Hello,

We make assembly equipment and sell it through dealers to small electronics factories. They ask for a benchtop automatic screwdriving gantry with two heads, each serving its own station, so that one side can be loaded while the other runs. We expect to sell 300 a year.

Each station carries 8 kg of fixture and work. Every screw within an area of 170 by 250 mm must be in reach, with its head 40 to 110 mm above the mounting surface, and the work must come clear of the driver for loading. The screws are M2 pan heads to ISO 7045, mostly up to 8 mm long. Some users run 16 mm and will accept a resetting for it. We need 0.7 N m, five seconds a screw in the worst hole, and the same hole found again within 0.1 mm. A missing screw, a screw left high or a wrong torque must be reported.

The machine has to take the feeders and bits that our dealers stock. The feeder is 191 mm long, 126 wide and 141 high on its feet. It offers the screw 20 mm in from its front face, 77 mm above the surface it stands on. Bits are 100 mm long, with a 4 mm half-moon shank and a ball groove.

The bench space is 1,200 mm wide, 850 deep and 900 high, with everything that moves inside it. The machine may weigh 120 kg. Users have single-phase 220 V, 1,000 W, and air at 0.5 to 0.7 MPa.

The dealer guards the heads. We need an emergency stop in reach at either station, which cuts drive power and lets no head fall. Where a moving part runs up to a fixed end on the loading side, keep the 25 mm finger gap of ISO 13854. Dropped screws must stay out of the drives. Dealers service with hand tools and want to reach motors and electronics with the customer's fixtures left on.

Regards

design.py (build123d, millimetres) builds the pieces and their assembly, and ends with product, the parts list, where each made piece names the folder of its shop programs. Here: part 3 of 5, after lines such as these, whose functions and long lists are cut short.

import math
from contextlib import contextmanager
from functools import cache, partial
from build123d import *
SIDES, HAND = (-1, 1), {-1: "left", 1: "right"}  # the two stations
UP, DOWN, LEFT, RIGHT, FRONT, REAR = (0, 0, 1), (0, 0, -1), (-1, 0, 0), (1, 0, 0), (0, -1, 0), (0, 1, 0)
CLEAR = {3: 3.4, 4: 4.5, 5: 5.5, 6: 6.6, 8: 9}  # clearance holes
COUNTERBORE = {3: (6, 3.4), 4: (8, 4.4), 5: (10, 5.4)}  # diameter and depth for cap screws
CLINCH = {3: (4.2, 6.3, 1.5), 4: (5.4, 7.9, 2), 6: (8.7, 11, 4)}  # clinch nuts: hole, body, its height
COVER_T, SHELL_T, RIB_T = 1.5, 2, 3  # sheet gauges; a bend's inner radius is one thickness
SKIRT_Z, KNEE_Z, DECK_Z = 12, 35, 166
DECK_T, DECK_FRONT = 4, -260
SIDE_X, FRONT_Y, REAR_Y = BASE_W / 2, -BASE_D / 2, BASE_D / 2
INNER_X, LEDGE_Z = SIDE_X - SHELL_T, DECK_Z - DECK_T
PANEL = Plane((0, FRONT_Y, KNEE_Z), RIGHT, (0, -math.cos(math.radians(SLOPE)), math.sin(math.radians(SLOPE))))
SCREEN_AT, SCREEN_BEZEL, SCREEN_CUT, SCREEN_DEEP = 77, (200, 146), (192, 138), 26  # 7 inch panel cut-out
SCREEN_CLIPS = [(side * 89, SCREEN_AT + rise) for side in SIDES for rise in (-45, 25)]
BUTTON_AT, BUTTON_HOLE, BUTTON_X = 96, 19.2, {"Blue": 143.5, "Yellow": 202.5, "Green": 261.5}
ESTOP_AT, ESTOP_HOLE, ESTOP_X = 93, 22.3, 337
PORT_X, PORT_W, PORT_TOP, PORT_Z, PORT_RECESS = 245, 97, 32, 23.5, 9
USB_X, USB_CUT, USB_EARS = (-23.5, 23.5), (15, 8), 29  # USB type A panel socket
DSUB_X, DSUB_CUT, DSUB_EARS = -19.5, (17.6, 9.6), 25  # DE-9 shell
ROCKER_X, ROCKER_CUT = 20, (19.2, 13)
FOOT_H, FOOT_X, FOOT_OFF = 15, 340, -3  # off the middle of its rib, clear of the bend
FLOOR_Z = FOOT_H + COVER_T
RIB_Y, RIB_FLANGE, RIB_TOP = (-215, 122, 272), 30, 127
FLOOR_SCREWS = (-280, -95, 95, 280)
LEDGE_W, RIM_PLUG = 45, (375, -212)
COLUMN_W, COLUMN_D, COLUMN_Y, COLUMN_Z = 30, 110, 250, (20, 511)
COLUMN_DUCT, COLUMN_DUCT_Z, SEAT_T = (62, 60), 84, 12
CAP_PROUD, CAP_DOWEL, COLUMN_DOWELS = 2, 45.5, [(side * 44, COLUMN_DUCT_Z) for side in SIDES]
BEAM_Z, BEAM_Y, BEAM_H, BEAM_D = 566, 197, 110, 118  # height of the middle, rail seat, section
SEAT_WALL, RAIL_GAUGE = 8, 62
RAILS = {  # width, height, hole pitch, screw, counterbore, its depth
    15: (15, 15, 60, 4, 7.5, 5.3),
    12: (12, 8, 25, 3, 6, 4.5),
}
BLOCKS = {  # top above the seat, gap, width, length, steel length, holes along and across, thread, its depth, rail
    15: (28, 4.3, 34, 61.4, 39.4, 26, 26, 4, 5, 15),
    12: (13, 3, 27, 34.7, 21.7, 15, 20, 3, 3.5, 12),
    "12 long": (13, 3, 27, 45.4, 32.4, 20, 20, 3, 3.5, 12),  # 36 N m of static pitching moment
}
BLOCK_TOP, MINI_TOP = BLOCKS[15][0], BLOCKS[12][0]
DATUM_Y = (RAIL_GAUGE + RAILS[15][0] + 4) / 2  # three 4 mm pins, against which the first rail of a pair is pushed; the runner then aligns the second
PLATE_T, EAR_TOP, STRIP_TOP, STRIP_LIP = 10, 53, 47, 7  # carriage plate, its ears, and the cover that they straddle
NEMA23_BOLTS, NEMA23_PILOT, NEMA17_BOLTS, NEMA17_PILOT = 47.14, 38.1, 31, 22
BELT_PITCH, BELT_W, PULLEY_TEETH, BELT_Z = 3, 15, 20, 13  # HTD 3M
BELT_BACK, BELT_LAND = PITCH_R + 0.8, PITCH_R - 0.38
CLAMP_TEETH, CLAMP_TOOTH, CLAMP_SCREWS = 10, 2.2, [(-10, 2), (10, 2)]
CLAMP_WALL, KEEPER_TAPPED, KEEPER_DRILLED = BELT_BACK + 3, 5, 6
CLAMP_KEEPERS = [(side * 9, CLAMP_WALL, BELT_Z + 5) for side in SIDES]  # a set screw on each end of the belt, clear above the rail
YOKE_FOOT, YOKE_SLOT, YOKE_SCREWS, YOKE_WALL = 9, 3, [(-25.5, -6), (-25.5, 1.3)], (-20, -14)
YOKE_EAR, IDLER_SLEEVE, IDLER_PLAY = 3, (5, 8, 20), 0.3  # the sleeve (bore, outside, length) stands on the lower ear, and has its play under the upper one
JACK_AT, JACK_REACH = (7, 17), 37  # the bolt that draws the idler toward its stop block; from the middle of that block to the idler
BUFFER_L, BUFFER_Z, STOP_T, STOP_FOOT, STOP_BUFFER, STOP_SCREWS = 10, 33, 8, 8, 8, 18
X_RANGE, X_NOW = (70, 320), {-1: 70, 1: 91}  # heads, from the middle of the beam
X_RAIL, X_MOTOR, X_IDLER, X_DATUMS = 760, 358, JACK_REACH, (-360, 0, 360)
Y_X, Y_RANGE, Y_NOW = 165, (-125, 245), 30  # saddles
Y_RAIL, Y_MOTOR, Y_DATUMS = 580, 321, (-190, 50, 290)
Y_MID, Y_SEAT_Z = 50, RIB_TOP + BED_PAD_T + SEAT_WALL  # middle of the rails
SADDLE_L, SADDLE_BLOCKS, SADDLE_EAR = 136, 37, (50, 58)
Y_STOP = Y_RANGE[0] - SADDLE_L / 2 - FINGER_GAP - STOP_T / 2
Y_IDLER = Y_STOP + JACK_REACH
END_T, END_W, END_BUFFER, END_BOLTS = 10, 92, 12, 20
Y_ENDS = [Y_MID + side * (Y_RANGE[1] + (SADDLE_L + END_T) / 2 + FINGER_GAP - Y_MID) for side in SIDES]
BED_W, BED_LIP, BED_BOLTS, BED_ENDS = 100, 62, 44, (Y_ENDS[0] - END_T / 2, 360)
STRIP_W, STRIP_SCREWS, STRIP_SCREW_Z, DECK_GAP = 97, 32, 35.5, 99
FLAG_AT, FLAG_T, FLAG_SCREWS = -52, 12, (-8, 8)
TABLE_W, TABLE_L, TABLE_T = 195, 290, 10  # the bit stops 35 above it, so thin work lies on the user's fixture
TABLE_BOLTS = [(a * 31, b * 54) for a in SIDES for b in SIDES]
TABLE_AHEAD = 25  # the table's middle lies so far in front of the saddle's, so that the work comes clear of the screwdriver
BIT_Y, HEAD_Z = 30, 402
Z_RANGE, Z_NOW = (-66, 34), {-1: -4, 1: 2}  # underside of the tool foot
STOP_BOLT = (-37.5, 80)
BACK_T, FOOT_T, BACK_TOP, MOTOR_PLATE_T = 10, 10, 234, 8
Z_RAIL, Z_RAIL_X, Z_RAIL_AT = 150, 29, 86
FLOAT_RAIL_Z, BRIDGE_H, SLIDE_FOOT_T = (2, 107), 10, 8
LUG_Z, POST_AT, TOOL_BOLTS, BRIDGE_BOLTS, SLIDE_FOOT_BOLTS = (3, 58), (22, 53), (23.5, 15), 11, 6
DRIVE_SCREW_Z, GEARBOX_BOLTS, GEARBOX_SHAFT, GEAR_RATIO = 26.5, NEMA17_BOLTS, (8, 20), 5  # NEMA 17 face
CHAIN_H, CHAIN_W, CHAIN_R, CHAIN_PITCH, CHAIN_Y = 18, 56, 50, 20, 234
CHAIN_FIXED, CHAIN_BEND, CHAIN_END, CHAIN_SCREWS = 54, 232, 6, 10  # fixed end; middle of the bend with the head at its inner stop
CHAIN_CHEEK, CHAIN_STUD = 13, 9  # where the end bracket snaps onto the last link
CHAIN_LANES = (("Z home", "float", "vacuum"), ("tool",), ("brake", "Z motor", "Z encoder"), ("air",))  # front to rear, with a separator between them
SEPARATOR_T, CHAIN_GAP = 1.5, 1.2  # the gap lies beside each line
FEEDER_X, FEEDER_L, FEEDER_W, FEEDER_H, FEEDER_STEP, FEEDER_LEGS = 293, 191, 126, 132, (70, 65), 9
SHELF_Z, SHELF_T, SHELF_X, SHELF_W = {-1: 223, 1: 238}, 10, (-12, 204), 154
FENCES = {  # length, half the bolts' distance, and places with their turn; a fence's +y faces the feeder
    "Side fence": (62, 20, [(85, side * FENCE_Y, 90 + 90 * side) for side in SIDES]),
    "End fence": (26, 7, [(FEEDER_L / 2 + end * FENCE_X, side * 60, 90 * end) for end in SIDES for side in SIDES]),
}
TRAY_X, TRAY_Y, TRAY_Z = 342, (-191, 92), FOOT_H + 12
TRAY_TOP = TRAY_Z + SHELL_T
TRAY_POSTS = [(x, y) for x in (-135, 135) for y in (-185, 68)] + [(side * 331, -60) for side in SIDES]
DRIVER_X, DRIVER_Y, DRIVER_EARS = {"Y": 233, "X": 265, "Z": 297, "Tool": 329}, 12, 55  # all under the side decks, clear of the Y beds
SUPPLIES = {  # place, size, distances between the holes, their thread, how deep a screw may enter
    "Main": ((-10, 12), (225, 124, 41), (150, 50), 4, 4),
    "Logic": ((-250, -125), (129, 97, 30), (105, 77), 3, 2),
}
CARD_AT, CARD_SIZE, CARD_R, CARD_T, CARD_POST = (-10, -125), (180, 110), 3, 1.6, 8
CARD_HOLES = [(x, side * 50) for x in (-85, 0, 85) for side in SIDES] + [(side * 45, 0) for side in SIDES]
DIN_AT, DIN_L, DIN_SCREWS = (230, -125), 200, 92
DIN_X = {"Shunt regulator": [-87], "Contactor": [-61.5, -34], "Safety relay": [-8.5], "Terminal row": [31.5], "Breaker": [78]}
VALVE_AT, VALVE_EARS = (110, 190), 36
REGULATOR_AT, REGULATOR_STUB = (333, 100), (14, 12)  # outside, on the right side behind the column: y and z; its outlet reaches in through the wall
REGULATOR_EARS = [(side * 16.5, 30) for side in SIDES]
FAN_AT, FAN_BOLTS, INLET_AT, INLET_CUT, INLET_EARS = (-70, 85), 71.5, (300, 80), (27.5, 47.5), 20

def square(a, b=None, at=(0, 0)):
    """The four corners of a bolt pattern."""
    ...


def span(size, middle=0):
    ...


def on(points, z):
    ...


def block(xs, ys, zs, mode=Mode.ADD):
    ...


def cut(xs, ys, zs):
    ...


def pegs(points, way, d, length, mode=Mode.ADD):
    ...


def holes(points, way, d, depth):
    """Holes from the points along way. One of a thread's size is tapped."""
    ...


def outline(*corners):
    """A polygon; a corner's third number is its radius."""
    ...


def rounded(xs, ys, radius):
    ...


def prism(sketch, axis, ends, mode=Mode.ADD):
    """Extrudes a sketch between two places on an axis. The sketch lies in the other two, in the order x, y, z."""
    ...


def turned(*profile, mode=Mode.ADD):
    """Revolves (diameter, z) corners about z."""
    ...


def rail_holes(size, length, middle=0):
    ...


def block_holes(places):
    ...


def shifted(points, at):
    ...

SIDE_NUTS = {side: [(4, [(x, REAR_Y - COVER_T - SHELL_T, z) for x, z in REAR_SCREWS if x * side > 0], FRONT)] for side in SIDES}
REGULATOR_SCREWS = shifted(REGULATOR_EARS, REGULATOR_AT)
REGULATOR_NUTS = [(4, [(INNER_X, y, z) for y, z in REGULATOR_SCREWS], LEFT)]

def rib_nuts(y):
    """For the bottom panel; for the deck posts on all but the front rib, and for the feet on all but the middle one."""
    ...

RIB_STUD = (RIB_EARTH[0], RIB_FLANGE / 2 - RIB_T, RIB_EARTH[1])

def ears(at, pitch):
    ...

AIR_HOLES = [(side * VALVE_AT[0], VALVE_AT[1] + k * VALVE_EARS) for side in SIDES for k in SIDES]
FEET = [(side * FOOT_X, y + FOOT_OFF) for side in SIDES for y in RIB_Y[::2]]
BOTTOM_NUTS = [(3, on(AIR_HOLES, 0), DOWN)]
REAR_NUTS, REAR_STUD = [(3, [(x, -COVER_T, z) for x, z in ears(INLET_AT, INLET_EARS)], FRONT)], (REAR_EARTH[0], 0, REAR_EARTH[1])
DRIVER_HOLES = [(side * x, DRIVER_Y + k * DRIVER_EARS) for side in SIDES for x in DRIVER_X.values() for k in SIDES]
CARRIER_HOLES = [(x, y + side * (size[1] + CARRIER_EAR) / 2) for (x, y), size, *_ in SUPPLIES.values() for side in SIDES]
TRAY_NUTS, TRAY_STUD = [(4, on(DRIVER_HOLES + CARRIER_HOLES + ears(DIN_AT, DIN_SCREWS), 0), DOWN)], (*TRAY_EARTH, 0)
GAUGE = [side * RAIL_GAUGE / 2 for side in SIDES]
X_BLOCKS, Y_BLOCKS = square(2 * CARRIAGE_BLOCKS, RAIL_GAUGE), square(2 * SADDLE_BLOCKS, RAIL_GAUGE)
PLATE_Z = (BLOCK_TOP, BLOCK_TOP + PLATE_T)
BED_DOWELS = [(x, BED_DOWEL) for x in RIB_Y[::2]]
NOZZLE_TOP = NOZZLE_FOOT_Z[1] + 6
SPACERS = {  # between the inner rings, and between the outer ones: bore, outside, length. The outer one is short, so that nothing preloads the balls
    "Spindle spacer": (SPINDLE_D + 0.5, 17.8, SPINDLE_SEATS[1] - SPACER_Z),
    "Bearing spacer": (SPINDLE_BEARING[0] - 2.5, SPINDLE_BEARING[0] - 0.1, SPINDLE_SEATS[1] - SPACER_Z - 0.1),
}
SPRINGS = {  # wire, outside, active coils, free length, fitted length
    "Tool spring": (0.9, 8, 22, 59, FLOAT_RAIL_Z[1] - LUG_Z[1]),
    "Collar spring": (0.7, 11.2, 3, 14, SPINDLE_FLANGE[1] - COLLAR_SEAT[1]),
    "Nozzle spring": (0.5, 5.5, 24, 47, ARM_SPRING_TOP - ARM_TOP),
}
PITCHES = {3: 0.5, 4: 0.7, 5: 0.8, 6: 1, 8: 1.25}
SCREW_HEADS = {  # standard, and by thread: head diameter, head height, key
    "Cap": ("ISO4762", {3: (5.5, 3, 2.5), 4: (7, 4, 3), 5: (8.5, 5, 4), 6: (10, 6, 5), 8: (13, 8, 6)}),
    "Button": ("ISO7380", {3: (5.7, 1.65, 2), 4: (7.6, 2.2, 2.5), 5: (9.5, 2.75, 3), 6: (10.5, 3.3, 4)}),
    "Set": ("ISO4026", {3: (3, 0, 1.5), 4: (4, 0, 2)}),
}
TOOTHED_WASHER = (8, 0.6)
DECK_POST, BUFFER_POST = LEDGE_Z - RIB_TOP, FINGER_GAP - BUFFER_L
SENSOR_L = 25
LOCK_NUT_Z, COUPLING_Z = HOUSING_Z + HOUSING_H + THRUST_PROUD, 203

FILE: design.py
def chain_lanes():
    """Where the lines and the separators lie across a chain, from its middle."""
    row = [item for lane in CHAIN_LANES for item in [(name, TRUNK[name][0]) for name in lane] + [(None, SEPARATOR_T)]][:-1]
    edges = [sum(width + CHAIN_GAP for _, width in row[:k]) for k in range(len(row) + 1)]
    middles = [(name, (a + b - edges[-1]) / 2) for (name, _), a, b in zip(row, edges, edges[1:])]
    return {name: y for name, y in middles if name}, [y for name, y in middles if not name]


def chain_bend(station):
    return CHAIN_BEND + (X_NOW[station] - X_RANGE[0]) / 2


def make_chain(station):
    """x runs outward from the middle of the beam; z = 0 is the middle of the lower run."""
    bend, moving, inside = chain_bend(station), X_NOW[station] + CHAIN_END, span(CHAIN_W - 6)
    angles = [k * math.pi / 8 for k in range(9)]
    side_line = lambda r: [(CHAIN_FIXED, CHAIN_R - r)] + [(bend + r * math.sin(a), CHAIN_R - r * math.cos(a)) for a in angles] + [(moving, CHAIN_R + r)]
    band = lambda h: outline(*side_line(CHAIN_R + h / 2), *side_line(CHAIN_R - h / 2)[::-1])
    pivots = [((x, 0), 0) for x in range(int(bend) - CHAIN_PITCH, CHAIN_FIXED + 25, -CHAIN_PITCH)]
    pivots += [((bend + CHAIN_R * math.sin(a), CHAIN_R - CHAIN_R * math.cos(a)), math.degrees(a)) for a in angles]
    pivots += [((x, 2 * CHAIN_R), 180) for x in range(int(bend) - CHAIN_PITCH, int(moving) + 18, -CHAIN_PITCH)]
    links = [Location((*at, 0), turn) for at, turn in pivots]
    with BuildSketch() as gaps:
        with Locations(*links):
            Rectangle(7, CHAIN_H + 4)
    with BuildSketch() as seam:
        Circle(10.6)
        Circle(9.6, mode=Mode.SUBTRACT)
        Rectangle(12, CHAIN_H + 0.4, align=(Align.MIN, Align.CENTER), mode=Mode.INTERSECT)
    with BuildSketch() as seams:
        with Locations(*links):
            add(seam.sketch)
    with BuildPart() as chain:
        prism(band(CHAIN_H), "y", span(CHAIN_W))
        walls = sorted([*inside, *[y for middle in chain_lanes()[1] for y in span(SEPARATOR_T, station * middle)]])
        for lane in zip(walls[::2], walls[1::2]):
            prism(band(CHAIN_H - 5), "y", lane, Mode.SUBTRACT)
        prism(gaps.sketch, "y", inside, Mode.SUBTRACT)
        for side in SIDES:
            prism(seams.sketch, "y", span(2, side * CHAIN_W / 2), Mode.SUBTRACT)
            cut((moving, moving + CHAIN_CHEEK + 0.3), span(3, side * CHAIN_W / 2), span(CHAIN_H, 2 * CHAIN_R))
        holes([(moving + CHAIN_STUD, -CHAIN_W / 2, 2 * CHAIN_R)], REAR, 5.1, CHAIN_W)
        cut((CHAIN_FIXED, CHAIN_FIXED + 14), inside, (2.5 - CHAIN_H / 2, CHAIN_H))  # fixed end bracket
        holes([(CHAIN_FIXED + CHAIN_END, side * CHAIN_SCREWS, 0) for side in SIDES], DOWN, CLEAR[3], CHAIN_H)
    return chain.part


def make_chain_bracket():
    """Moving end of the chain; its origin is under the screws, in the middle of the upper run."""
    with BuildPart() as bracket:
        block((-CHAIN_END, CHAIN_END), span(CHAIN_W), span(CHAIN_H))
        cut(span(2 * CHAIN_END), span(CHAIN_W - 6), (-CHAIN_H / 2, CHAIN_H / 2 - 2.5))
        for side in SIDES:
            cheek = side * (CHAIN_W / 2 - 1.4)
            block((CHAIN_END, CHAIN_END + CHAIN_CHEEK), (cheek, side * CHAIN_W / 2), span(CHAIN_H))
            pegs([(CHAIN_END + CHAIN_STUD, cheek, 0)], (0, -side, 0), 5, 0.6)
        for y in range(-20, 21, 8):  # comb, to which the cables are tied
            block((-CHAIN_END - 8, -CHAIN_END), span(4, y), (CHAIN_H / 2 - 2.5, CHAIN_H / 2))
        holes([(0, side * CHAIN_SCREWS, CHAIN_H / 2) for side in SIDES], DOWN, CLEAR[3], 2.5)
    return bracket.part


# ---- Screw feeder, on a shelf's origin raised by the shelf's thickness

FEEDER_TOP, FEEDER_DECK, FEEDER_IN = FEEDER_LEGS + FEEDER_H, FEEDER_LEGS + FEEDER_STEP[1], FEEDER_W / 2 - 3
HOPPER_X, PICK_UP_X, FEEDER_JACK = (90, 150), 22, (FEEDER_L + 3, 0, 36)


def feeder_outline():
    step = FEEDER_STEP[0]
    return outline((0, FEEDER_LEGS), (FEEDER_L, FEEDER_LEGS), (FEEDER_L, FEEDER_TOP, 7), (step, FEEDER_TOP, 7), (step, FEEDER_DECK, 3), (0, FEEDER_DECK, 4))


def make_feeder_case():
    with BuildPart() as case:
        prism(feeder_outline(), "y", (-FEEDER_IN, FEEDER_IN))
        cut(HOPPER_X, span(2 * FEEDER_IN - 8), (FEEDER_DECK - 20, FEEDER_TOP))  # hopper
        cut(HOPPER_X, span(FEEDER_W), (FEEDER_TOP - 2, FEEDER_TOP))
        cut((FEEDER_STEP[0] - 4, HOPPER_X[0]), span(16), (FEEDER_DECK, FEEDER_DECK + 20))  # the rail comes out here
        cut((0, 3), span(26), (FEEDER_DECK - 32, FEEDER_DECK - 4))
        holes([(0, y, FEEDER_DECK - 40) for y in (-24, 0, 24)], RIGHT, 7, 1)  # screws that set the separator
        block((FEEDER_L, FEEDER_JACK[0]), span(12), span(12, FEEDER_JACK[2]))
    return case.part


def make_feeder_side():
    with BuildPart() as side:
        prism(feeder_outline(), "y", span(3))
        cut(span(24, sum(HOPPER_X) / 2), span(3), (FEEDER_TOP - 12, FEEDER_TOP - 1.5))  # finger hold for the lid
        for way in SIDES:
            holes([(x, way * 1.5, z) for x, z in ((6, 38), (36, 16), (167, 16), (78, FEEDER_TOP - 22), (170, FEEDER_TOP - 6))], (0, -way, 0), 6, 1)
    return side.part


def make_feeder_lid():
    with BuildPart() as lid:
        block(HOPPER_X, (-FEEDER_IN, FEEDER_IN), (FEEDER_TOP - 2, FEEDER_TOP))
        cut(span(16, sum(HOPPER_X) / 2), span(30, 30), (FEEDER_TOP - 1, FEEDER_TOP))
    return lid.part


def make_feeder_works():
    """Slotted rail, head guide, separator disc and the two eyes that see the waiting screw."""
    z = FEEDER_DECK
    with BuildPart() as works:
        block((5, FEEDER_STEP[0] - 4), span(64), (z, z + 2))
        pegs([(PICK_UP_X + 9, 0, z + 2)], UP, 26, 1)
        block((PICK_UP_X + 22, HOPPER_X[1] - 10), span(8), (z, z + 5))
        cut((PICK_UP_X + 22, HOPPER_X[1]), span(2.2), (z + 2, z + 5))
        holes([(PICK_UP_X - 2, 0, z + 3)], DOWN, 2.2, 3)
        block((38, 66), (-18, -14), (z + 2, z + 22))
        block((40, 66), (-18, 2), (z + 8, z + 11))
        for x in (40, 52, 64):  # notches in the head guide's bracket
            cut(span(3, x), (-18, -14), (z + 18, z + 22))
        pegs([(x, -18, z + 14) for x in (46, 58)], FRONT, 6, 3)
        pegs([(x, side * 26, z + 2) for x in (10, 36, 60) for side in SIDES], UP, 5, 2.5)
        for side in SIDES:
            block((14, 26), span(9, side * 24), (z + 2, z + 8))
    return works.part


def make_feeder_controls():
    with BuildPart() as controls:
        block((FEEDER_STEP[0] - 1, FEEDER_STEP[0]), (-52, -16), (FEEDER_TOP - 44, FEEDER_TOP - 10))
        pegs([(FEEDER_STEP[0] - 1, y, FEEDER_TOP - 37) for y in (-45, -34, -23)], LEFT, 6, 0.6)  # keys
    return controls.part


def make_feeder_switch():
    with BuildPart() as switch:
        prism(outline((-7, 0), (7, 0), (7, 1.5), (-3, 4), (-7, 1.5)), "y", span(10))
    return switch.part


def make_feeder_leg():
    with BuildPart() as leg:
        pegs([(0, 0, 0)], UP, 20, FEEDER_LEGS)
    return leg.part


# ---- Panel parts: the panel's face is z = 0


def make_screen():
    with BuildPart() as screen:
        prism(rounded(span(SCREEN_BEZEL[0]), span(SCREEN_BEZEL[1]), 3), "z", (0, 6))
        chamfer(screen.edges().group_by(Axis.Z)[-1], 1)
        prism(rounded(span(SCREEN_CUT[0] - 1), span(SCREEN_CUT[1] - 1), 2), "z", (-SCREEN_DEEP, 0))
        cut(span(155), span(87, 2), (5, 6))
        holes([(89, y, 6) for y in (-8, 4, 16)], DOWN, 2.5, 0.5)  # status lamps
        holes([(x, y - SCREEN_AT, -SCREEN_DEEP) for x, y in SCREEN_CLIPS], UP, 4, 8)
    return screen.part


def make_screen_glass():
    with BuildPart() as glass:
        block(span(155), span(87, 2), (5, 5.6))
    return glass.part


def make_screen_clip():
    with BuildPart() as clip:
        prism(outline((-5, -SCREEN_DEEP), (-5, -SCREEN_DEEP - 2), (12, -SCREEN_DEEP - 2), (12, -SHELL_T), (9, -SHELL_T), (9, -SCREEN_DEEP)), "y", span(12))
        holes([(0, 0, -SCREEN_DEEP)], DOWN, CLEAR[4], 2)
    return clip.part


BUTTON_DEEP, ESTOP_DEEP = 30, 47


def make_button_body():
    with BuildPart() as body:
        turned((0, -BUTTON_DEEP), (16, -BUTTON_DEEP), (16, -16), (19, -16), (19, 0), (22, 0), (22, 1), (20, 2), (16, 2), (16, -3), (0, -3))
    return body.part


def make_button_cap():
    with BuildPart() as cap:
        turned((0, -3), (15.6, -3), (15.6, 1.9), (14.6, 2.4), (0, 2.4))
    return cap.part


def make_estop_body():
    with BuildPart() as body:
        turned((0, -ESTOP_DEEP), (20, -ESTOP_DEEP), (20, -13), (22, -13), (22, 0), (29.5, 0), (29.5, 9), (18, 9), (18, 16), (0, 16))
    return body.part


def make_estop_head():
    with BuildPart() as head:
        zs = (16, 29)
        pegs([(0, 0, zs[0])], UP, 39, zs[1] - zs[0])
        fillet(head.edges().group_by(Axis.Z)[-1], 5)
        holes([(0, 0, zs[1])], DOWN, 18, 1.5)
    return head.part


def make_estop_badge():
    with BuildPart() as badge:
        pegs([(0, 0, 0)], UP, 18, 1.5)
    return badge.part


def make_usb_socket():
    with BuildPart() as socket:
        prism(rounded(span(USB_EARS + 8), span(11), 4), "z", (-COVER_T - 6, -COVER_T))
        block(span(USB_CUT[0] - 0.4), span(USB_CUT[1] - 0.4), (-26, 0.5))
        cut(span(12.5), span(5.2), (-8, 0.5))
        block(span(11), (0, 1.9), (-8, 0))
        holes(on(ears((0, 0), USB_EARS / 2), -COVER_T), DOWN, 3, 6)
    return socket.part


def make_dsub_socket():
    with BuildPart() as socket:
        prism(rounded(span(31), span(12.5), 1), "z", (-COVER_T - 5, -COVER_T))
        block(span(17), span(9), (-16, -COVER_T))
        prism(outline((-7, -4, 2), (7, -4, 2), (8.5, 4, 2), (-8.5, 4, 2)), "z", (-COVER_T, 4))
        holes([(2.77 * k, 1.42, 4) for k in range(-2, 3)] + [(2.77 * (k + 0.5), -1.42, 4) for k in range(-2, 2)], DOWN, 1.1, 4)
        holes(on(ears((0, 0), DSUB_EARS / 2), -COVER_T), DOWN, 3, 5)
    return socket.part


def make_rocker_housing():
    with BuildPart() as housing:
        block(span(21), span(15), (0, 2))
        block(span(ROCKER_CUT[0] - 0.2), span(ROCKER_CUT[1] - 0.2), (-14, 0))
        for side in SIDES:  # snap barbs
            prism(outline((side * 9.4, -COVER_T), (side * 10.1, -COVER_T), (side * 9.4, -7)), "y", span(5))
        cut(span(15), span(10), (-2, 2))
    return housing.part


def make_rocker():
    with BuildPart() as rocker:
        prism(outline((-7.3, -2), (7.3, -2), (7.3, 2.3), (0, 3), (-7.3, 5)), "y", span(9.6))
    return rocker.part


def make_inlet():
    with BuildPart() as inlet:
        prism(rounded(span(31), span(51.5), 2), "z", (0, 3))
        prism(rounded(span(50), span(12), 5), "z", (0, 3))
        prism(rounded(span(INLET_CUT[0] - 0.5), span(INLET_CUT[1] - 0.5), 2), "z", (-45, 0))
        prism(outline((-12, -16), (12, -16), (12, -4), (7, 1), (-7, 1), (-12, -4)), "z", (-14, 3), Mode.SUBTRACT)
        for x, y in ((-7, -9), (0, -5), (7, -9)):
            block(span(2, x), span(4, y), (-14, -1))
        cut(span(20), (8, 18), (2, 3))
        holes(on(ears((0, 0), INLET_EARS), 3), DOWN, CLEAR[3], 3)
    return inlet.part


def make_fan():
    with BuildPart() as fan:
        prism(rounded(span(80), span(80), 4), "z", (0, 25))
        holes([(0, 0, 0)], UP, 76.4, 25)
        pegs([(0, 0, 0)], UP, 35, 3)
        block(span(78), span(4), (0, 3))
        block(span(4), span(78), (0, 3))
        holes(on(square(FAN_BOLTS), 0), UP, CLEAR[4], 25)
    return fan.part


def make_fan_rotor():
    with BuildPart() as rotor:
        pegs([(0, 0, 3)], UP, 35, 20)
        for k in range(7):
            with Locations(Rot(0, 0, k * 360 / 7) * Pos(26, 0, 14) * Rot(50, 0, 0)):
                Box(21, 20, 1.2)
    return rotor.part


# ---- Inside the base

DRIVER_SIZE = (27, 100, 69)


def make_driver():
    w, length, high = DRIVER_SIZE
    with BuildPart() as driver:
        block(span(w), span(2 * DRIVER_EARS + 10), (0, 3))
        block(span(w), span(length), (0, high))
        for z in range(10, high - 5, 8):  # cooling fins
            cut((w / 2 - 6, w / 2), span(length), (z, z + 5))
        for y, plug in ((-32, 26), (0, 24), (32, 30)):  # signal, encoder, and motor with supply plugs
            block((-10, 2), span(plug, y), (high, high + 9))
        holes([(0, side * DRIVER_EARS, 0) for side in SIDES], UP, CLEAR[4], 3)
    return driver.part


def make_supply(name):
    _, (length, width, high), pitches, thread, enters = SUPPLIES[name]
    with BuildPart() as supply:
        block(span(length), span(width), (0, high))
        cut((length / 2 - 17, length / 2), span(width - 4), (18, high))  # terminal strip
        for k in range(-4, 4):
            block((length / 2 - 15, length / 2 - 1), span(1.5, (k + 0.5) * 9.5), (18, 24))
        holes([(-length / 5, 0, high)], DOWN, width / 2, 2)
        holes(on(square(*pitches), 0), UP, thread, enters + 1)
    return supply.part


DIN_H = 7.5


def make_din_rail():
    half = [(13.5, 0), (13.5, DIN_H - 1), (17.5, DIN_H - 1), (17.5, DIN_H), (12.5, DIN_H), (12.5, 1)]  # EN 60715, 35 x 7.5
    with BuildPart() as rail:
        prism(outline(*half, *[(-y, z) for y, z in half[::-1]]), "x", span(DIN_L))
        holes(on(ears((0, 0), DIN_SCREWS), 0), UP, CLEAR[4], 1)
    return rail.part


DIN_UNITS = {  # width, length, height
    "Terminal row": (56, 50, 40), "Contactor": (27, 76, 68), "Safety relay": (22.5, 90, 72), "Breaker": (36, 82, 68), "Shunt regulator": (22.5, 90, 72),
}

def make_din_unit(width, length, high):
    half = [(17.5, DIN_H), (17.5, DIN_H - 1), (16.9, DIN_H - 1), (17.8, 3), (length / 2, 3), (length / 2, high - 18), (length / 4, high - 18), (length / 4, high)]
    with BuildPart() as unit:
        prism(outline(*half, *[(-y, z) for y, z in half[::-1]]), "x", span(width))
        holes([(a * width / 4, b * 3 * length / 8, high - 18) for a in SIDES for b in SIDES], DOWN, 5, 4)
    return unit.part


def make_earth_tag():
    with BuildPart() as tag:
        pegs([(0, 0, 0)], UP, 8, 0.8)
        block((-14, 0), span(4), (0, 0.8))
        block((-16, -9), span(4), (0, 4))
        holes([(0, 0, 0)], UP, 4.3, 0.8)
    return tag.part


def make_valve():
    with BuildPart() as valve:
        block(span(18), span(2 * VALVE_EARS + 8), (0, 2))
        block(span(18), span(62), (0, 27))
        block(span(20), (-31, -5), (27, 50))  # coil
        pegs([(-20, 15, 16)], RIGHT, 11, 40)
        holes([(0, side * VALVE_EARS, 0) for side in SIDES], UP, CLEAR[3], 2)
    return valve.part


def make_regulator():
    """Its bracket lies on x = 0: knob on top, bowl and drain cock below, the hose comes from the side, and the gauge looks to the rear."""
    middle, (stub_d, stub_l) = 20, REGULATOR_STUB
    with BuildPart() as regulator:
        block((0, 2), span(44), (-14, 36))
        block((2, 2 * middle - 2), span(36), span(28))
        pegs([(middle, 0, 14)], UP, 24, 32)
        for d, length in ((30, 40), (22, 46), (8, 58)):
            pegs([(middle, 0, -14)], DOWN, d, length)
        pegs([(middle, 0, 0)], RIGHT, 14, 28)
        holes([(middle + 28, 0, 0)], LEFT, 8, 10)  # push-in port for the 8 mm hose
        pegs([(middle, 18, 0)], REAR, 26, 14)
        pegs([(0, 0, 0)], LEFT, stub_d, stub_l)
        holes([(0, y, z) for y, z in REGULATOR_EARS], RIGHT, CLEAR[4], 2)
    return regulator.part


# ================================================================ Pieces

WHITE, DARK, BLACK, BARE, ANODISED = "#e8e8ea paint", "#3a3a40 paint", "#2b2b2e paint", "aluminium", "#303034 anodised aluminium"
STEEL, SHEET, ALU, PROFILE = "mild steel S235", "steel DC01", "aluminium 6061-T6", "aluminium 6063-T6"
PIECES = {}


def thread(male, d, start, way, length, pitch=None):
    return {"male": male, "d": d, "pitch": pitch or PITCHES[d], "from": list(start), "to": list(Vector(start) + Vector(way) * length)}


def made(material, finish, *names):
    PIECES.update({name: {"folder": name.lower().replace(" ", "_"), "material": material, "finish": finish} for name in names})


def bought(name, sold_as, material=None, finish=None, grams=None, **more):
    PIECES[name] = {"bought": sold_as} | {key: value for key, value in dict(material=material, finish=finish, grams=grams, **more).items() if value}


def unit(sold_as, *parts):
    for name, material, finish, grams, *threads in parts:
        bought(name, sold_as, material, finish, grams, threads=threads)


def tapped(d, points, way, length):
    return [thread(False, d, p, way, length) for p in points]


made(STEEL, WHITE, "Front panel", "Right side", "Left side", "USB plate", "Power plate", "Cross rib", "Bridge rib", "Column seat", "Deck ledge", "Bed pad", "Cover spine")
made(SHEET, WHITE, "Bottom panel", "Rear panel", "Y cover", "Cover end", "Beam cover", "Right end cap", "Left end cap", "Hood side")
made(SHEET, WHITE, "Left head cover", "Right head cover", "Left head hood", "Right head hood")
made(STEEL, DARK, "Side deck", "Centre deck", "Deck strip", "Column channel", "Column plate", "Column cap", "Arm pad")
made(SHEET, BLACK, "Beam top", "Beam hatch")
made("galvanised steel DX51D", "zinc steel", "Electrical plate", "Main carrier", "Logic carrier")
made(STEEL, "zinc steel", "Bearing cap", "Float flag")
made(STEEL, "blackened steel", "Home flag")
made(PROFILE, ANODISED, "Beam", "Y bed")
made(PROFILE, "#00a5cf anodised aluminium", "Tool shell")
made(ALU, BARE, "Carriage", "Saddle", "Stop block", "Idler yoke", "Belt clamp", "End block", "Back plate", "Foot plate", "Bearing block", "Motor plate", "Nut block", "Slide plate", "Slide foot", "Spring bridge")
made(ALU, ANODISED, "Table", "Teach block", "Tool back", "Tool foot", "Nozzle arm", "Nozzle foot", "Nose flange", "Tool lid", "Feeder arm", "Bearer", "Shelf", *FENCES)
made("stainless steel 303", "stainless steel", "Spindle", "Nozzle", *SPACERS)
made("stainless steel 420", "stainless steel", "Nozzle tip", "Spindle collar")
made("spring steel", "steel", *SPRINGS)
made("FR4", "green", "Motion card")
PIECES["Foot plate"]["threads"] = tapped(4, on([STOP_BOLT], 0), UP, FOOT_T)
PIECES["Slide foot"]["threads"] = tapped(4, on([POST_AT], FLOAT_RAIL_Z[0]), DOWN, SLIDE_FOOT_T)
PIECES["Belt clamp"]["threads"] = tapped(3, CLAMP_KEEPERS, FRONT, CLAMP_WALL - BELT_BACK)
PIECES["Nozzle"]["threads"] = [thread(True, 10, (0, 0, NOZZLE_TOP), DOWN, 8, 1)]


def guide(name, length, *blocks):
    """blocks: name, kind and grams of each kind of carriage on the rail."""
    size, lengths = BLOCKS[blocks[0][1]][-1], " and ".join("long" if kind == "12 long" else "standard" for _, kind, _ in blocks)
    parts = [(f"{name} rail", "bearing steel", "ground steel", round(length * (1.45 if size == 15 else 0.65)))]
    for piece, kind, grams in blocks:
        top, *_, along, across, d, depth, _ = BLOCKS[kind]
        parts.append((piece, "bearing steel", "ground steel", grams, *tapped(d, on(square(along, across), top), DOWN, depth)))
    unit(f"profile rail and carriage {'miniature ' * (size < 15)}{size}, {lengths}, {length} long", *parts)


FLOAT_RAIL = FLOAT_RAIL_Z[1] - FLOAT_RAIL_Z[0]
guide("X", X_RAIL, ("X block", 15, 180))
guide("Y", Y_RAIL, ("Y block", 15, 180))
guide("Z", Z_RAIL, ("Z block", "12 long", 54))
guide("Float", FLOAT_RAIL, ("Float block", "12 long", 54), ("Nozzle block", 12, 34))
unit("closed-loop stepper motor NEMA 23, 56 x 56, D shaft 8 x 30, 1.2 N m, 2.8 A, 4000-count encoder, keyed plugs on both leads",
     ("Axis motor", "laminated steel", "black paint", 690), ("Axis encoder", "aluminium", "aluminium", 70), ("Axis motor shaft", "steel", "ground steel", 31))
unit("closed-loop stepper motor NEMA 17, D shaft 5, 0.6 N m, 2 A, with 24 V power-off brake of 0.3 N m and 4000-count encoder",
     ("Z motor", "laminated steel", "black paint", 400, *tapped(3, on(square(NEMA17_BOLTS), 0), DOWN, 4.5)),
     ("Z brake", "steel", "zinc steel", 150), ("Z encoder", "aluminium", "aluminium", 40), ("Z motor shaft", "steel", "ground steel", 11))
unit("brushless servo motor 42 mm, 48 V, 0.18 N m, 5000 rpm, with encoder and planetary gearbox 5:1",
     ("Gearbox", "steel", "grey steel", 190, *tapped(3, on(square(GEARBOX_BOLTS), 0), UP, 6)), ("Planet carrier", "steel", "ground steel", 60),
     ("Servo stator", "laminated steel", "black paint", 300), ("Servo rotor", "steel", "ground steel", 90), ("Servo encoder", "pa6", "black plastic", 20))
unit("ball screw and nut 12 x 10, thread 167 long",
     ("Ball screw", "bearing steel", "bright steel", 155, thread(True, 8, (0, 0, LOCK_NUT_Z + 8), DOWN, 9, 1)), ("Ball nut", "bearing steel", "grey steel", 137))
unit("timing pulley HTD 3M, 20 teeth, 15 mm belt, bore 8", ("Pulley", "aluminium", "aluminium", 14, thread(False, 4, (0, 4, 0), REAR, 4)))
unit("toothed idler HTD 3M, 20 teeth, 15 mm belt, on two sealed ball bearings, bore 5", ("Idler", "aluminium", "aluminium", 12), ("Idler sleeve", "bearing steel", "ground steel", 5))
for name, centres in (("X belt", X_MOTOR - X_IDLER), ("Y belt", Y_MOTOR - Y_IDLER)):
    length = 2 * centres + PULLEY_TEETH * BELT_PITCH
    bought(name, f"timing belt round-tooth 3 mm, 15 wide, open, cut {length} long", "rubber", "black rubber", round(0.04 * length), flexible=True)
bought("Coupling", "flexible shaft coupling 19 x 25 with clamp hubs, bores 5 and 6", "aluminium", "aluminium", 14)
for name, sold_as in (("Thrust", "angular contact ball bearing 708, 8 x 22 x 7"), ("Foot", "BEARING 626"), ("Spindle", "BEARING 6802"), ("Nose", "BEARING 6802")):
    for ring in ("inner", "outer"):
        bought(f"{name} bearing {ring}", sold_as, *(("bearing steel", "ground steel", 3 if ring == "inner" else 9) if name == "Thrust" else ()))
for name, sold_as in {"Nozzle nut": "ISO4035 M10x1", "Switch nut": "ISO4035 M5x0.5", "Nut M3": "ISO4032 M3", "Stop nut": "ISO4032 M4", "Nut M4": "ISO4032 M4",
                      "Idler axle": "ISO2338 5x26", "Home pin": "ISO2338 5x26", "Spring post": "ISO2338 5x70", "Spring pin": "ISO2338 3x24",
                      "Drive pin": "ISO2338 2x8", "Chuck ball": "BALL 3", "Chuck clip": "DIN6799 7", "Jack bolt": "ISO4017 M4x30", "Earth nut": "ISO10511 M4",
                      "Tray standoff": "STANDOFF M4x12", "Card standoff": "STANDOFF M3x10", "Earth stud": "STUD M4x10", **{f"Clinch nut M{d}": f"CLINCH M{d}" for d in CLINCH}}.items():
    bought(name, sold_as)
unit("precision lock nut M8 x 1 with a set screw, 14 across flats, 6.5 high", ("Lock nut", "steel", "blackened steel", 5, thread(False, 8, (0, 0, 0), UP, 6.5, 1)))
for name, high, grams in (("Deck post", DECK_POST, 11), ("Buffer post", BUFFER_POST, 8)):
    unit(f"hexagon standoff M4 x {high}, male and female", (name, "steel", "zinc steel", grams, thread(True, 4, (0, 0, 0), DOWN, 6), thread(False, 4, (0, 0, high), DOWN, 9)))
unit("earthing screw M4 x 10, button head with a captive toothed washer", ("Earthing screw", "steel", "zinc steel", 1.6, thread(True, 4, (0, 0, 0), DOWN, 10 - TOOTHED_WASHER[1])))
unit("wrapped composite bush 4 x 5.5 x 4", ("Nozzle bush", "bronze", "bronze", 0.4))
unit("rubber foot 40 x 15 with steel washer, screw hole M6, 45 kg", ("Foot", "rubber", "black rubber", 20))
unit("rubber buffer 10 x 10 with stud M4", ("Buffer", "rubber", "black rubber", 3, thread(True, 4, (0, 0, 0), DOWN, 6)))
unit("inductive proximity switch M5 x 0.5, 24 V, NPN, flush, 1 mm on all metals", ("Proximity switch", "stainless steel", "stainless steel", 3, thread(True, 5, (0, 0, 0), DOWN, SENSOR_L, 0.5)))
unit("rubber grommet for an 11 mm hole", ("Column grommet", "rubber", "black rubber", 1))
unit("rectangular push-in cable grommet 84 x 52", ("Beam grommet", "rubber", "black rubber", 4))
unit("rectangular push-in cable grommet 62 x 60", ("Duct grommet", "rubber", "black rubber", 8))
unit("screwdriver bit PH0, 4 x 100, half-moon shank with a groove", ("Bit", "hardened tool steel", "bright steel", 7))
unit("hybrid servo connector, 16 mm panel socket, 3 power pins of 14 A and 6 signal pins, 63 V",
     ("Tool socket", "zinc", "nickel", 12, thread(True, 16, (0, 0, 0), DOWN, 11, 1), thread(True, 15, (0, 0, 10), DOWN, 8, 1)))
unit("panel nut M16 x 1", ("Panel nut", "brass", "nickel", 3, thread(False, 16, (0, 0, 0), UP, 3, 1)))
unit("hybrid servo connector, 16 mm moulded cable plug, 3 power pins of 14 A and 6 signal pins, 63 V", ("Tool plug", "pvc", "black plastic", 16), ("Plug ring", "zinc", "nickel", 5, thread(False, 15, (0, 0, 4), UP, 6, 1)))
unit("push-in fitting M5 with its sealing washer, for 4 mm tube", ("Nozzle fitting", "brass", "nickel", 3, thread(True, 5, (0, 0, 0), DOWN, 4)))
unit("in-line vacuum ejector with filter, vacuum switch and clip, 4 mm tube", ("Ejector", "aluminium", "nickel", 30))
for hand in ("Left", "Right"):
    bought(f"{hand} chain", "cable chain 13 x 50, radius 50, 500 long, with separators, its fixed end and tie comb", "pa6", "#333338 plastic", 190, flexible=True)
unit("snap-on end bracket with tie comb for a 13 x 50 cable chain", ("Chain bracket", "pa6", "#333338 plastic", 4))
unit("automatic screw feeder with separator disc for robots, M1 to M4, 24 V",
     ("Feeder case", "steel", WHITE, 2100), ("Feeder side", "abs", "#38373d plastic", 70), ("Feeder lid", "pc", "#8c8c90 plastic", 20), ("Feeder works", "stainless steel", "stainless steel", 150),
     ("Feeder display", "pc", "#4a3030 plastic", 5), ("Feeder switch", "pa6", "black plastic", 2), ("Feeder leg", "rubber", "black rubber", 4))
unit("touch screen 7 inch, 24 V 8 W, with brass inserts for four clips",
     ("Screen", "abs", "#45464b plastic", 480, *tapped(4, [(x, y - SCREEN_AT, -SCREEN_DEEP) for x, y in SCREEN_CLIPS], UP, 8)), ("Screen glass", "glass", "#1f7fe8 plastic", 40))
unit("touch screen panel clip", ("Screen clip", "steel", "zinc steel", 8))
for colour, finish in (("Green", "#45c27c plastic"), ("Yellow", "#e2ae2c plastic"), ("Blue", "#4a9fe0 plastic")):
    unit(f"metal push button with a {colour.lower()} cap, for a 19 mm hole, {2 if colour == 'Yellow' else 1} NO, 24 V 2 A",
         (f"{colour} button body", "stainless steel", "stainless steel", 21, thread(True, 19, (0, 0, 0), DOWN, 16, 1)), (f"{colour} button", "pc", finish, 1))
unit("panel nut M19 x 1", ("Button nut", "brass", "nickel", 4, thread(False, 19, (0, 0, 0), UP, 3, 1)))
unit("emergency stop mushroom button with a metal badge, for a 22 mm hole, turn to release, 2 NC, 24 V 3 A",
     ("Emergency stop body", "pa6", "black plastic", 40, thread(True, 22, (0, 0, 0), DOWN, 13, 1.5)), ("Emergency stop head", "pa6", "#e8424a plastic", 14), ("Emergency stop badge", "aluminium", "chrome", 1))
unit("panel nut M22 x 1.5", ("Emergency stop nut", "pa6", "grey plastic", 4, thread(False, 22, (0, 0, 0), UP, 6, 1.5)))
unit("USB type A panel socket with brass inserts", ("USB socket", "pvc", "#22303c plastic", 9, *tapped(3, on(ears((0, 0), USB_EARS / 2), -COVER_T), DOWN, 6)))
unit("D-sub socket DE-9", ("Debug socket", "pbt", "#4a8cb4 plastic", 7, *tapped(3, on(ears((0, 0), DSUB_EARS / 2), -COVER_T), DOWN, 5)))
unit("snap-in mains rocker switch with a green lamp, KCD1 size, 6 A 250 V", ("Power switch", "pa66", "black plastic", 3), ("Power rocker", "pc", "#0d7a68 plastic", 1))
unit("IEC appliance inlet with fuse and mains filter, C14, 6 A, screwed", ("Mains inlet", "pa6", "black plastic", 70))
unit("axial fan 80 x 80 x 25, 24 V 2 W, 64 m3/h", ("Fan", "pbt", "black plastic", 44), ("Fan rotor", "pbt", "dark grey plastic", 30))
unit("closed-loop stepper driver 24 to 70 V, 5 A peak, with enable input and brake output", ("Stepper driver", "aluminium", "black paint", 230))
unit("brushless servo driver 24 to 70 V, 14 A peak, with torque control, enable input and RS-485", ("Servo driver", "aluminium", "#1d5f9c paint", 250))
for name, rating, grams in (("Main", "48 V 600 W, 12.5 A", 980), ("Logic", "24 V 108 W, 4.5 A", 340)):
    _, size, pitches, d, enters = SUPPLIES[name]
    unit(f"enclosed power supply {rating}, {' x '.join(map(str, size))}", (f"{name} supply", "aluminium", "aluminium", grams, *tapped(d, on(square(*pitches), 0), UP, enters + 1)))
unit("DIN rail 35 x 7.5, 200 long", ("DIN rail", "steel", "zinc steel", 70))
unit("DIN rail terminal blocks 2.5 mm2, 24 A, row of ten with spring clips", ("Terminal row", "pa66", "grey plastic", 90))
unit("DIN rail contactor 25 A at 60 V DC, with a mirror contact, 24 V coil with diode, with spring clip", ("Contactor", "pa66", "dark grey plastic", 190))
unit("DIN rail shunt regulator for a 48 V bus, clamps at 53 V, 50 W, 500 W peak, with spring clip", ("Shunt regulator", "pa66", "grey plastic", 150))
unit("DIN rail safety relay, two channels, with monitored reset and feedback loop, 24 V, with spring clip", ("Safety relay", "pa66", "yellow plastic", 180))
unit("DIN rail circuit breaker, 2 poles, D6, 230 V, with spring clip", ("Breaker", "pa66", "white plastic", 210))
unit("ring terminal M4, 1.5 mm2", ("Earth tag", "copper", "tin", 1))
unit("solenoid valve 3/2, 24 V 2 W, 4 mm push-in ports", ("Air valve", "aluminium", "aluminium", 110))
unit("air filter-regulator with gauge, drain cock, wall bracket and twin outlet, 0.05 to 0.85 MPa", ("Regulator", "aluminium", "grey paint", 230))

# ================================================================ Putting it together, in the order of assembly

PLACES, BODIES, STEPS = {}, {"frame": []}, [[]]
JOINS, JOINTS, STOPS, COUPLES, DRIVES, TOOLS, COILS, SLINGS, TABLES = ([] for _ in range(9))
ORIGIN = Location()


def point(frame, p):
    return [round(v, 3) for v in (frame * Pos(p)).position]


def heading(frame, way):
    return [round(v, 5) for v in (frame * Pos(way)).position - frame.position]


def facing(p, way, x_dir=None):
    return Plane(p, x_dir=x_dir, z_dir=way).location


def put(piece, place, body="frame"):
    PLACES.setdefault(piece, []).append(place)
    name = f"{piece}-{len(PLACES[piece])}"
    BODIES.setdefault(body, []).append(name)
    return name


def step(names, way=UP, travel=100, frame=ORIGIN, **more):
    """Brings copies in from the side way of frame."""
    STEPS[-1].append({"put": names} | (more or {"from": heading(frame, way), "travel": travel}))
    return names


def fit(piece, frame, way=UP, travel=100, body="frame", at=ORIGIN):
    return step([put(piece, frame * at, body)], way, travel, frame)[0]


def fit_all(piece, frame, places, way=UP, travel=100, body="frame"):
    return step([put(piece, frame * at, body) for at in places], way, travel, frame)


@contextmanager
def group(name, way=UP, travel=200, frame=ORIGIN, **more):
    """What is built aside, and then brought in as one."""
    STEPS.append([])
    yield
    steps = STEPS.pop()
    STEPS[-1].append({"group": name, "steps": steps})
    step(["@" + name], way, travel, frame, **more)


def screws(kind, d, length, frame, points, way, body="frame", travel=None):
    """Screws that bear at the points and are driven along way. On drives, guides and all that moves they are set with medium thread locker."""
    name, back = f"{kind} screw M{d}x{length}", tuple(-v for v in way)
    bought(name, f"{SCREW_HEADS[kind][0]} M{d}x{length}")
    return fit_all(name, frame, [facing(p, back) for p in points], back, travel or length + 8, body)


def join(how, first, *others):
    JOINS.extend([first, other, how] for other in others)


def dowels(d, length, host, frame, points, way, body="frame"):
    """Pins that are pressed into the host until their inner ends are at the points; they stand out along way."""
    name = f"Dowel {d}x{length}"
    bought(name, f"ISO2338 {d}x{length}")
    join("press", host, *fit_all(name, frame, [facing(p, way) for p in points], way, length, body))


def earthing_screws(points):
    """Their teeth bite into spots that are left bare, and so bond a deck to the earthed shell."""
    fit_all("Earthing screw", ORIGIN, [Pos(x, y, DECK_Z) for x, y in points], UP, 18)


def clinch(sheet, frame, nuts, body="frame"):
    for d, points, way in nuts:
        join("press", sheet, *fit_all(f"Clinch nut M{d}", frame, [facing(p, way) for p in points], way, 10, body))


def fit_clinched(piece, frame, nuts, way, travel=100, body="frame", stud=None):
    """A sheet whose clinch nuts, and earth stud, are pressed in beforehand."""
    if not nuts:
        return fit(piece, frame, way, travel, body)
    with group(f"{piece.lower()} {len(PLACES.get(piece, [])) + 1}", way, travel, frame):
        sheet = fit(piece, frame, body=body)
        clinch(sheet, frame, nuts, body)
        if stud:
            join("press", sheet, fit("Earth stud", stud, DOWN, 12))
    return sheet


def earth_tag(stud, t):
    fit("Earth tag", stud, UP, 10, at=Pos(0, 0, t))
    fit("Earth nut", stud, UP, 10, at=Pos(0, 0, t + 0.8))


def proximity_switch(face, nut, way=DOWN, body="frame"):
    """It is screwed in from the side way until its gap is right. nut: where its lock nut lies, behind the face."""
    fit("Proximity switch", face, way, 30, body)
    fit("Switch nut", face, way, SENSOR_L if way == DOWN else 10, body, Pos(0, 0, -nut - 2.5))


def joint(name, kind, parent, child, frame, at, axis, travel=None, **more):
    JOINTS.append({"name": name, "type": kind, "on": parent, "moves": child, "at": point(frame, at), "axis": heading(frame, axis)} | ({"range": list(travel)} if travel else {}) | more)


def stop(name, at, moving, fixed):
    STOPS.append({"joint": name, "at": at, "between": [moving, fixed]})


def bearing(name, frame, at, way, inner, outer):
    return step([put(f"{name} bearing inner", frame * Pos(at), inner), put(f"{name} bearing outer", frame * Pos(at), outer)], way, 40, frame)


def rail(name, size, length, place, body="frame"):
    """A rail, screwed down in every hole."""
    high, d, sunk = RAILS[size][1], RAILS[size][3], RAILS[size][5]
    copy = fit(f"{name} rail", place, UP, 40, body)
    screws("Cap", d, 16 if size == 15 else 10, place, [(x, 0, high - sunk) for x in rail_holes(size, length)], DOWN, body)
    return copy


def station_turn(side):
    """Half a turn about z for the left station."""
    return Rot(0, 0, 90 - 90 * side)


def flip(side):
    """Half a turn about y for the left station."""
    return Rot(0, 90 - 90 * side, 0)


PANEL_AT = PANEL.location
PORTS = {side: Pos(side * PORT_X, FRONT_Y + PORT_RECESS, PORT_Z) for side in SIDES}
COLUMNS = {side: Pos(side * SIDE_X, COLUMN_Y, 0) * station_turn(side) for side in SIDES}
BEAM = Pos(0, BEAM_Y, BEAM_Z) * Rot(90, 0, 0)
BEDS = {side: Pos(side * Y_X, 0, Y_SEAT_Z) * Rot(0, 0, 90) for side in SIDES}
HEADS = {side: Pos(side * X_NOW[side], BIT_Y, HEAD_Z) for side in SIDES}
SLIDES = {side: HEADS[side] * Pos(0, 0, Z_NOW[side]) for side in SIDES}
EARTHS = {"rib": Pos(0, RIB_Y[0], 0) * facing(RIB_STUD, REAR, LEFT), "tray": Pos(0, 0, TRAY_Z) * Pos(TRAY_STUD), "rear": Pos(0, REAR_Y, 0) * facing(REAR_STUD, FRONT, RIGHT)}
SHELVES = {side: Pos(side * FEEDER_X, BIT_Y, SHELF_Z[side]) * station_turn(side) for side in SIDES}


def build_shell():
    front, pads = fit("Front panel", ORIGIN), {}
    for side, plate in ((-1, "USB plate"), (1, "Power plate")):
        join("weld", front, fit(plate, PORTS[side], REAR))
    walls = [fit_clinched(name, ORIGIN, SIDE_NUTS[side] + REGULATOR_NUTS * (side > 0), (side, 0, 0)) for side, name in ((-1, "Left side"), (1, "Right side"))]
    join("weld", front, *walls)
    seats = [fit("Column seat", Pos(side * INNER_X, COLUMN_Y, 0) * station_turn(side), LEFT) for side in SIDES]
    for wall, plate, side in zip(walls, seats, SIDES):
        join("weld", wall, plate, fit("Deck ledge", Pos(0, 0, LEDGE_Z - DECK_T / 2) * flip(side), LEFT))
    for y, name, ends, stud in zip(RIB_Y, ("Cross rib", "Cross rib", "Bridge rib"), (walls, walls, seats), (EARTHS["rib"], None, None)):
        channel = fit_clinched(name, Pos(0, y, 0), rib_nuts(y), DOWN, 150, stud=stud)
        join("weld", channel, *ends)
        pads[y] = fit_all("Bed pad", ORIGIN, [Pos(side * Y_X, y, RIB_TOP) for side in SIDES])
        join("weld", channel, *pads[y])
    for x, y in BED_DOWELS:
        for side, pad in zip(SIDES, pads[x]):
            dowels(5, 12, pad, BEDS[side], [(x, y, RIB_TOP - Y_SEAT_Z)], UP)
    for side, plate in zip(SIDES, seats):
        dowels(6, 16, plate, COLUMNS[side], [(-11, y, z) for y, z in COLUMN_DOWELS], RIGHT)
        join("press", fit("Duct grommet", COLUMNS[side], LEFT, 20, at=facing((-SHELL_T - SEAT_T, 0, COLUMN_DUCT_Z), LEFT, REAR)), plate)
    screws("Button", 6, 8, ORIGIN, [(side * RIM_PLUG[0], RIM_PLUG[1], LEDGE_Z) for side in SIDES], DOWN)  # they only plug their holes, and carry no load


def build_controls():
    screen = PANEL_AT * Pos(0, SCREEN_AT, 0)
    step([put("Screen", screen), put("Screen glass", screen)], UP, 50, screen)
    fit_all("Screen clip", PANEL_AT, [Pos(x, y, 0) * station_turn(math.copysign(1, x)) for x, y in SCREEN_CLIPS], DOWN, 30)
    screws("Button", 4, 8, PANEL_AT, on(SCREEN_CLIPS, -SCREEN_DEEP - 2), UP)
    for side in SIDES:
        for colour, x in BUTTON_X.items():
            at = PANEL_AT * Pos(side * x, BUTTON_AT, 0)
            step([put(f"{colour} button body", at), put(f"{colour} button", at)], UP, 50, at)
            fit("Button nut", at, DOWN, 32, at=Pos(0, 0, -SHELL_T - 3))
        at = PANEL_AT * Pos(side * ESTOP_X, ESTOP_AT, 0)
        step([put("Emergency stop body", at), put("Emergency stop head", at), put("Emergency stop badge", at * Pos(0, 0, 27.5))], UP, 70, at)
        fit("Emergency stop nut", at, DOWN, 48, at=Pos(0, 0, -SHELL_T - 6))
    for side, x, piece, pitch in [(-1, x, "USB socket", USB_EARS) for x in USB_X] + [(1, DSUB_X, "Debug socket", DSUB_EARS)]:
        at = PORTS[side] * facing((x, 0, 0), FRONT, RIGHT)
        fit(piece, at, DOWN, 30)
        screws("Button", 3, 6, at, on(ears((0, 0), pitch / 2), 0), DOWN)
    at = PORTS[1] * facing((ROCKER_X, 0, 0), FRONT, RIGHT)
    join("snap", step([put("Power switch", at), put("Power rocker", at)], UP, 40, at)[0], "Power plate-1")


def build_floor():
    with group("bottom panel", DOWN):
        panel = fit("Bottom panel", Pos(0, 0, FOOT_H))
        clinch(panel, Pos(0, 0, FOOT_H), BOTTOM_NUTS)
        join("press", panel, *fit_all("Tray standoff", ORIGIN, [Pos(x, y, FOOT_H) for x, y in TRAY_POSTS], DOWN, 20))
        fit_all("Air valve", ORIGIN, [Pos(side * VALVE_AT[0], VALVE_AT[1], FLOOR_Z) for side in SIDES])
        screws("Button", 3, 6, ORIGIN, on(AIR_HOLES, FLOOR_Z + 2), DOWN)
    screws("Button", 4, 8, ORIGIN, [(x, y, FOOT_H) for x in FLOOR_SCREWS for y in RIB_Y], UP)
    fit_all("Foot", ORIGIN, [Pos(x, y, FOOT_H) for x, y in FEET], DOWN, 20)
    screws("Button", 6, 16, ORIGIN, on(FEET, FOOT_H - 5), UP)
    fit("Regulator", Pos(SIDE_X, *REGULATOR_AT), RIGHT, 40)
    screws("Button", 4, 8, ORIGIN, [(SIDE_X + 2, y, z) for y, z in REGULATOR_SCREWS], LEFT, travel=60)


def build_electrics():
    with group("electrics"):
        plate = fit_clinched("Electrical plate", Pos(0, 0, TRAY_Z), TRAY_NUTS, UP, stud=EARTHS["tray"])
        posts = shifted(CARD_HOLES, CARD_AT)
        join("press", plate, *fit_all("Card standoff", ORIGIN, [Pos(x, y, TRAY_Z) for x, y in posts], DOWN, 20))
        for name, (at, _, pitches, d, enters) in SUPPLIES.items():
            with group(f"{name.lower()} supply", UP, 60):
                fit(f"{name} carrier", Pos(*at, TRAY_TOP))
                fit(f"{name} supply", Pos(*at, TRAY_TOP + SHELL_T))
                screws("Button", d, SHELL_T + enters, ORIGIN, on(square(*pitches, at), TRAY_TOP), UP)  # as deep as the supply's maker allows
        screws("Button", 4, 8, ORIGIN, on(CARRIER_HOLES, TRAY_TOP + SHELL_T), DOWN)
        for axis, x in DRIVER_X.items():
            fit_all("Servo driver" if axis == "Tool" else "Stepper driver", ORIGIN, [Pos(side * x, DRIVER_Y, TRAY_TOP) for side in SIDES])
        screws("Button", 4, 8, ORIGIN, on(DRIVER_HOLES, TRAY_TOP + 3), DOWN)
        fit("Motion card", Pos(*CARD_AT, TRAY_TOP + CARD_POST))
        screws("Button", 3, 6, ORIGIN, on(posts, TRAY_TOP + CARD_POST + CARD_T), DOWN)
        din = fit("DIN rail", Pos(*DIN_AT, TRAY_TOP))
        screws("Button", 4, 6, ORIGIN, on(ears(DIN_AT, DIN_SCREWS), TRAY_TOP + 1), DOWN)
        for name, places in DIN_X.items():
            for x in places:
                join("snap", fit(name, Pos(DIN_AT[0] + x, DIN_AT[1], TRAY_TOP)), din)
        earth_tag(EARTHS["tray"], SHELL_T)
    screws("Button", 4, 8, ORIGIN, on(TRAY_POSTS, TRAY_TOP), DOWN)
    earth_tag(EARTHS["rib"], RIB_T)


def build_stop(name, frame, idlers=(), buffer=False):
    """A stop block, with a buffer, or with the idlers that its jack bolts draw: their axis and place. Gives the block or its buffer, and the wheels."""
    wheels = []
    with group(name, UP, 60, frame):
        copy = fit("Stop block", frame)
        if buffer:
            copy = fit("Buffer", frame, LEFT, 20, at=facing((-STOP_T / 2, -STOP_BUFFER, BUFFER_Z), LEFT))
        for _, idler in idlers:
            fit("Jack bolt", idler, LEFT, 35, at=facing((-JACK_REACH - STOP_T / 2, *JACK_AT), LEFT))
        for axis, idler in idlers:
            with group(f"{axis} idler", RIGHT, 30, idler):
                yoke = fit("Idler yoke", idler)
                wheels.append(step([put("Idler", idler, f"{axis} idler"), put("Idler sleeve", idler * Pos(0, 0, YOKE_EAR))], RIGHT, 30, idler)[0])
                join("press", yoke, fit("Idler axle", idler, UP, 40, at=Pos(0, 0, 0.5)))
    screws("Cap", 4, 16, frame, [(0, k * STOP_SCREWS, STOP_FOOT) for k in SIDES], DOWN)
    return copy, wheels


def build_belt_drive(name, frame, motor_at, idler_at, wheel, belt):
    """Motor, pulley and belt of one axis; the yoke is locked once its jack bolt has drawn the belt tight. Gives the pulley and the belt, which the runner's couple names."""
    motor, idler = frame * Pos(motor_at, 0, 0), frame * Pos(idler_at, 0, 0)
    flange, rotor = motor * Pos(0, 0, -SEAT_WALL), f"{name} pulley"
    with group(f"{name} motor", DOWN, 150, frame):  # the belt's preload puts 70 N on its shaft, and driving up to the rated force adds none
        case, _, shaft = step([put("Axis motor", flange), put("Axis encoder", flange), put("Axis motor shaft", flange, rotor)])
        pulley = fit("Pulley", motor, UP, 40, rotor)
        screws("Set", 4, 4, motor, [(0, 7.5, 0)], FRONT, rotor)
    screws("Cap", 5, 12, flange, on(square(NEMA23_BOLTS), -5), UP, travel=125)
    loop = step([put(belt, idler)], in_place="threaded")[0]
    screws("Cap", 4, 16, idler, on(YOKE_SCREWS, YOKE_FOOT), DOWN)
    joint(rotor, "hinge", "frame", rotor, motor, (0, 0, BELT_Z), UP)
    joint(f"{name} idler", "hinge", "frame", f"{name} idler", idler, (0, 0, BELT_Z), UP)
    COUPLES.append({"follows": f"{name} idler", "drive": rotor, "between": [wheel, pulley], "belt": loop})
    # Rated is half the motor's holding torque, which is what it keeps at 500 rpm
    DRIVES.append({"joint": name, "by": [case, shaft], "rated": 63, "peak": 125, "speed": 500})
    return pulley, loop


def build_runner(name, piece, length, frame, blocks, body, pulley, belt, shift=0, post=0):
    """A carriage or saddle, with its belt clamp, on four blocks. Gives it, and the buffer on its end toward the idler; post is the height of the buffer's post, if it has one."""
    grip = frame * Pos(shift, 0, 0)
    with group(f"{name} clamp", UP, 40, frame):  # its set screws are tightened with the blocks slid aside
        clamp = fit("Belt clamp", grip, UP, 40, body)
        screws("Set", 3, 3, grip, CLAMP_KEEPERS, FRONT, body)
    with group(f"{name} runner", UP, 80, frame):
        runner = fit(piece, frame, UP, 80, body)
        end = frame * facing((-length / 2, 0, BUFFER_Z), LEFT)
        if post:
            fit("Buffer post", end, UP, 12, body)
        buffer = fit("Buffer", end, UP, 12, body, Pos(0, 0, post))
    floor = PLATE_Z[1] - COUNTERBORE[4][1]
    screws("Cap", 4, 10, frame, on(block_holes(blocks), floor), DOWN, body)
    screws("Cap", 4, 12, grip, on(CLAMP_SCREWS, floor), DOWN, body)
    COUPLES.append({"follows": f"{name} pulley", "drive": name, "ratio": -360 / (PULLEY_TEETH * BELT_PITCH), "between": [pulley, clamp], "belt": belt})
    return runner, buffer


def build_y_axis(side):
    name, body, bed = f"Y {HAND[side]}", f"{HAND[side]} table", BEDS[side]
    now, ends = bed * Pos(Y_NOW, 0, 0), [bed * Pos(x, 0, 0) * Rot(0, 0, turn) for x, turn in zip(Y_ENDS, (0, 180))]
    with group(f"{name} bed"):
        dowels(4, 10, fit("Y bed", bed), bed, [(x, DATUM_Y, -7) for x in Y_DATUMS], UP)
        for y in GAUGE[::-1]:
            rail("Y", 15, Y_RAIL, bed * Pos(Y_MID, y, 0))
        for x in (SADDLE_BLOCKS, -SADDLE_BLOCKS):
            fit_all("Y block", now, [Pos(x, y, 0) for y in GAUGE], LEFT, 420, body)
        front, (wheel,) = build_stop(f"{name} stop", bed * Pos(Y_STOP, 0, 0), [(name, bed * Pos(Y_IDLER, 0, 0))])
        pulley, belt = build_belt_drive(name, bed, Y_MOTOR, Y_IDLER, wheel, "Y belt")
        for end in ends:
            fit("End block", end)
            screws("Cap", 4, 16, end, [(0, k * END_BOLTS / 2, -SEAT_WALL) for k in SIDES], UP)
        post = ends[1] * facing((END_T / 2, END_BUFFER, BUFFER_Z), RIGHT)
        fit("Buffer post", post, UP, 12)
        rear = fit("Buffer", post, UP, 12, at=Pos(0, 0, BUFFER_POST))
    screws("Button", 5, 16, bed, [(x, k * BED_BOLTS, 0) for x in RIB_Y for k in SIDES], DOWN)
    joint(name, "slide", "frame", body, now, (0, 0, BLOCK_TOP), RIGHT, [y - Y_NOW for y in Y_RANGE])
    return name, body, now, pulley, belt, front, rear


def build_table(side, name, body, now, pulley, belt, front, rear):
    bed = BEDS[side]
    saddle, buffer = build_runner(name, "Saddle", SADDLE_L, now, Y_BLOCKS, body, pulley, belt, post=BUFFER_POST)
    flag = now * Pos(FLAG_AT, side * (SADDLE_EAR[1] + FLAG_T / 2), BUFFER_Z + 4)
    fit("Home flag", flag, UP, 40, body)
    screws("Button", 3, 16, flag, [(x, side * FLAG_T / 2, 0) for x in FLAG_SCREWS], (0, -side, 0), body)
    with group(f"{name} cover"):
        join("weld", fit("Y cover", bed), fit("Cover spine", bed, DOWN, 40))
    screws("Button", 3, 8, bed, [(BED_ENDS[0] - COVER_T, k * STRIP_SCREWS, STRIP_SCREW_Z) for k in SIDES], RIGHT)
    screws("Button", 3, 6, bed, [(Y_ENDS[1], 0, STRIP_TOP)], DOWN)
    fit("Cover end", bed, RIGHT, 40)
    screws("Button", 3, 8, bed, [(Y_ENDS[1] + END_T / 2 + COVER_T, k * STRIP_SCREWS, STRIP_SCREW_Z) for k in SIDES], LEFT)
    top = now * Pos(-TABLE_AHEAD, 0, EAR_TOP) * station_turn(side)
    TABLES.append(fit("Table", top, UP, 60, body))
    screws("Cap", 4, 16, top, on(TABLE_BOLTS, TABLE_T - COUNTERBORE[4][1]), DOWN, body)
    stop(name, Y_RANGE[0] - Y_NOW, buffer, front)
    stop(name, Y_RANGE[1] - Y_NOW, saddle, rear)
    TOOLS.append({"on": TABLES[-1], "at": point(top, (0, 0, TABLE_T)), "payload_kg": 8})
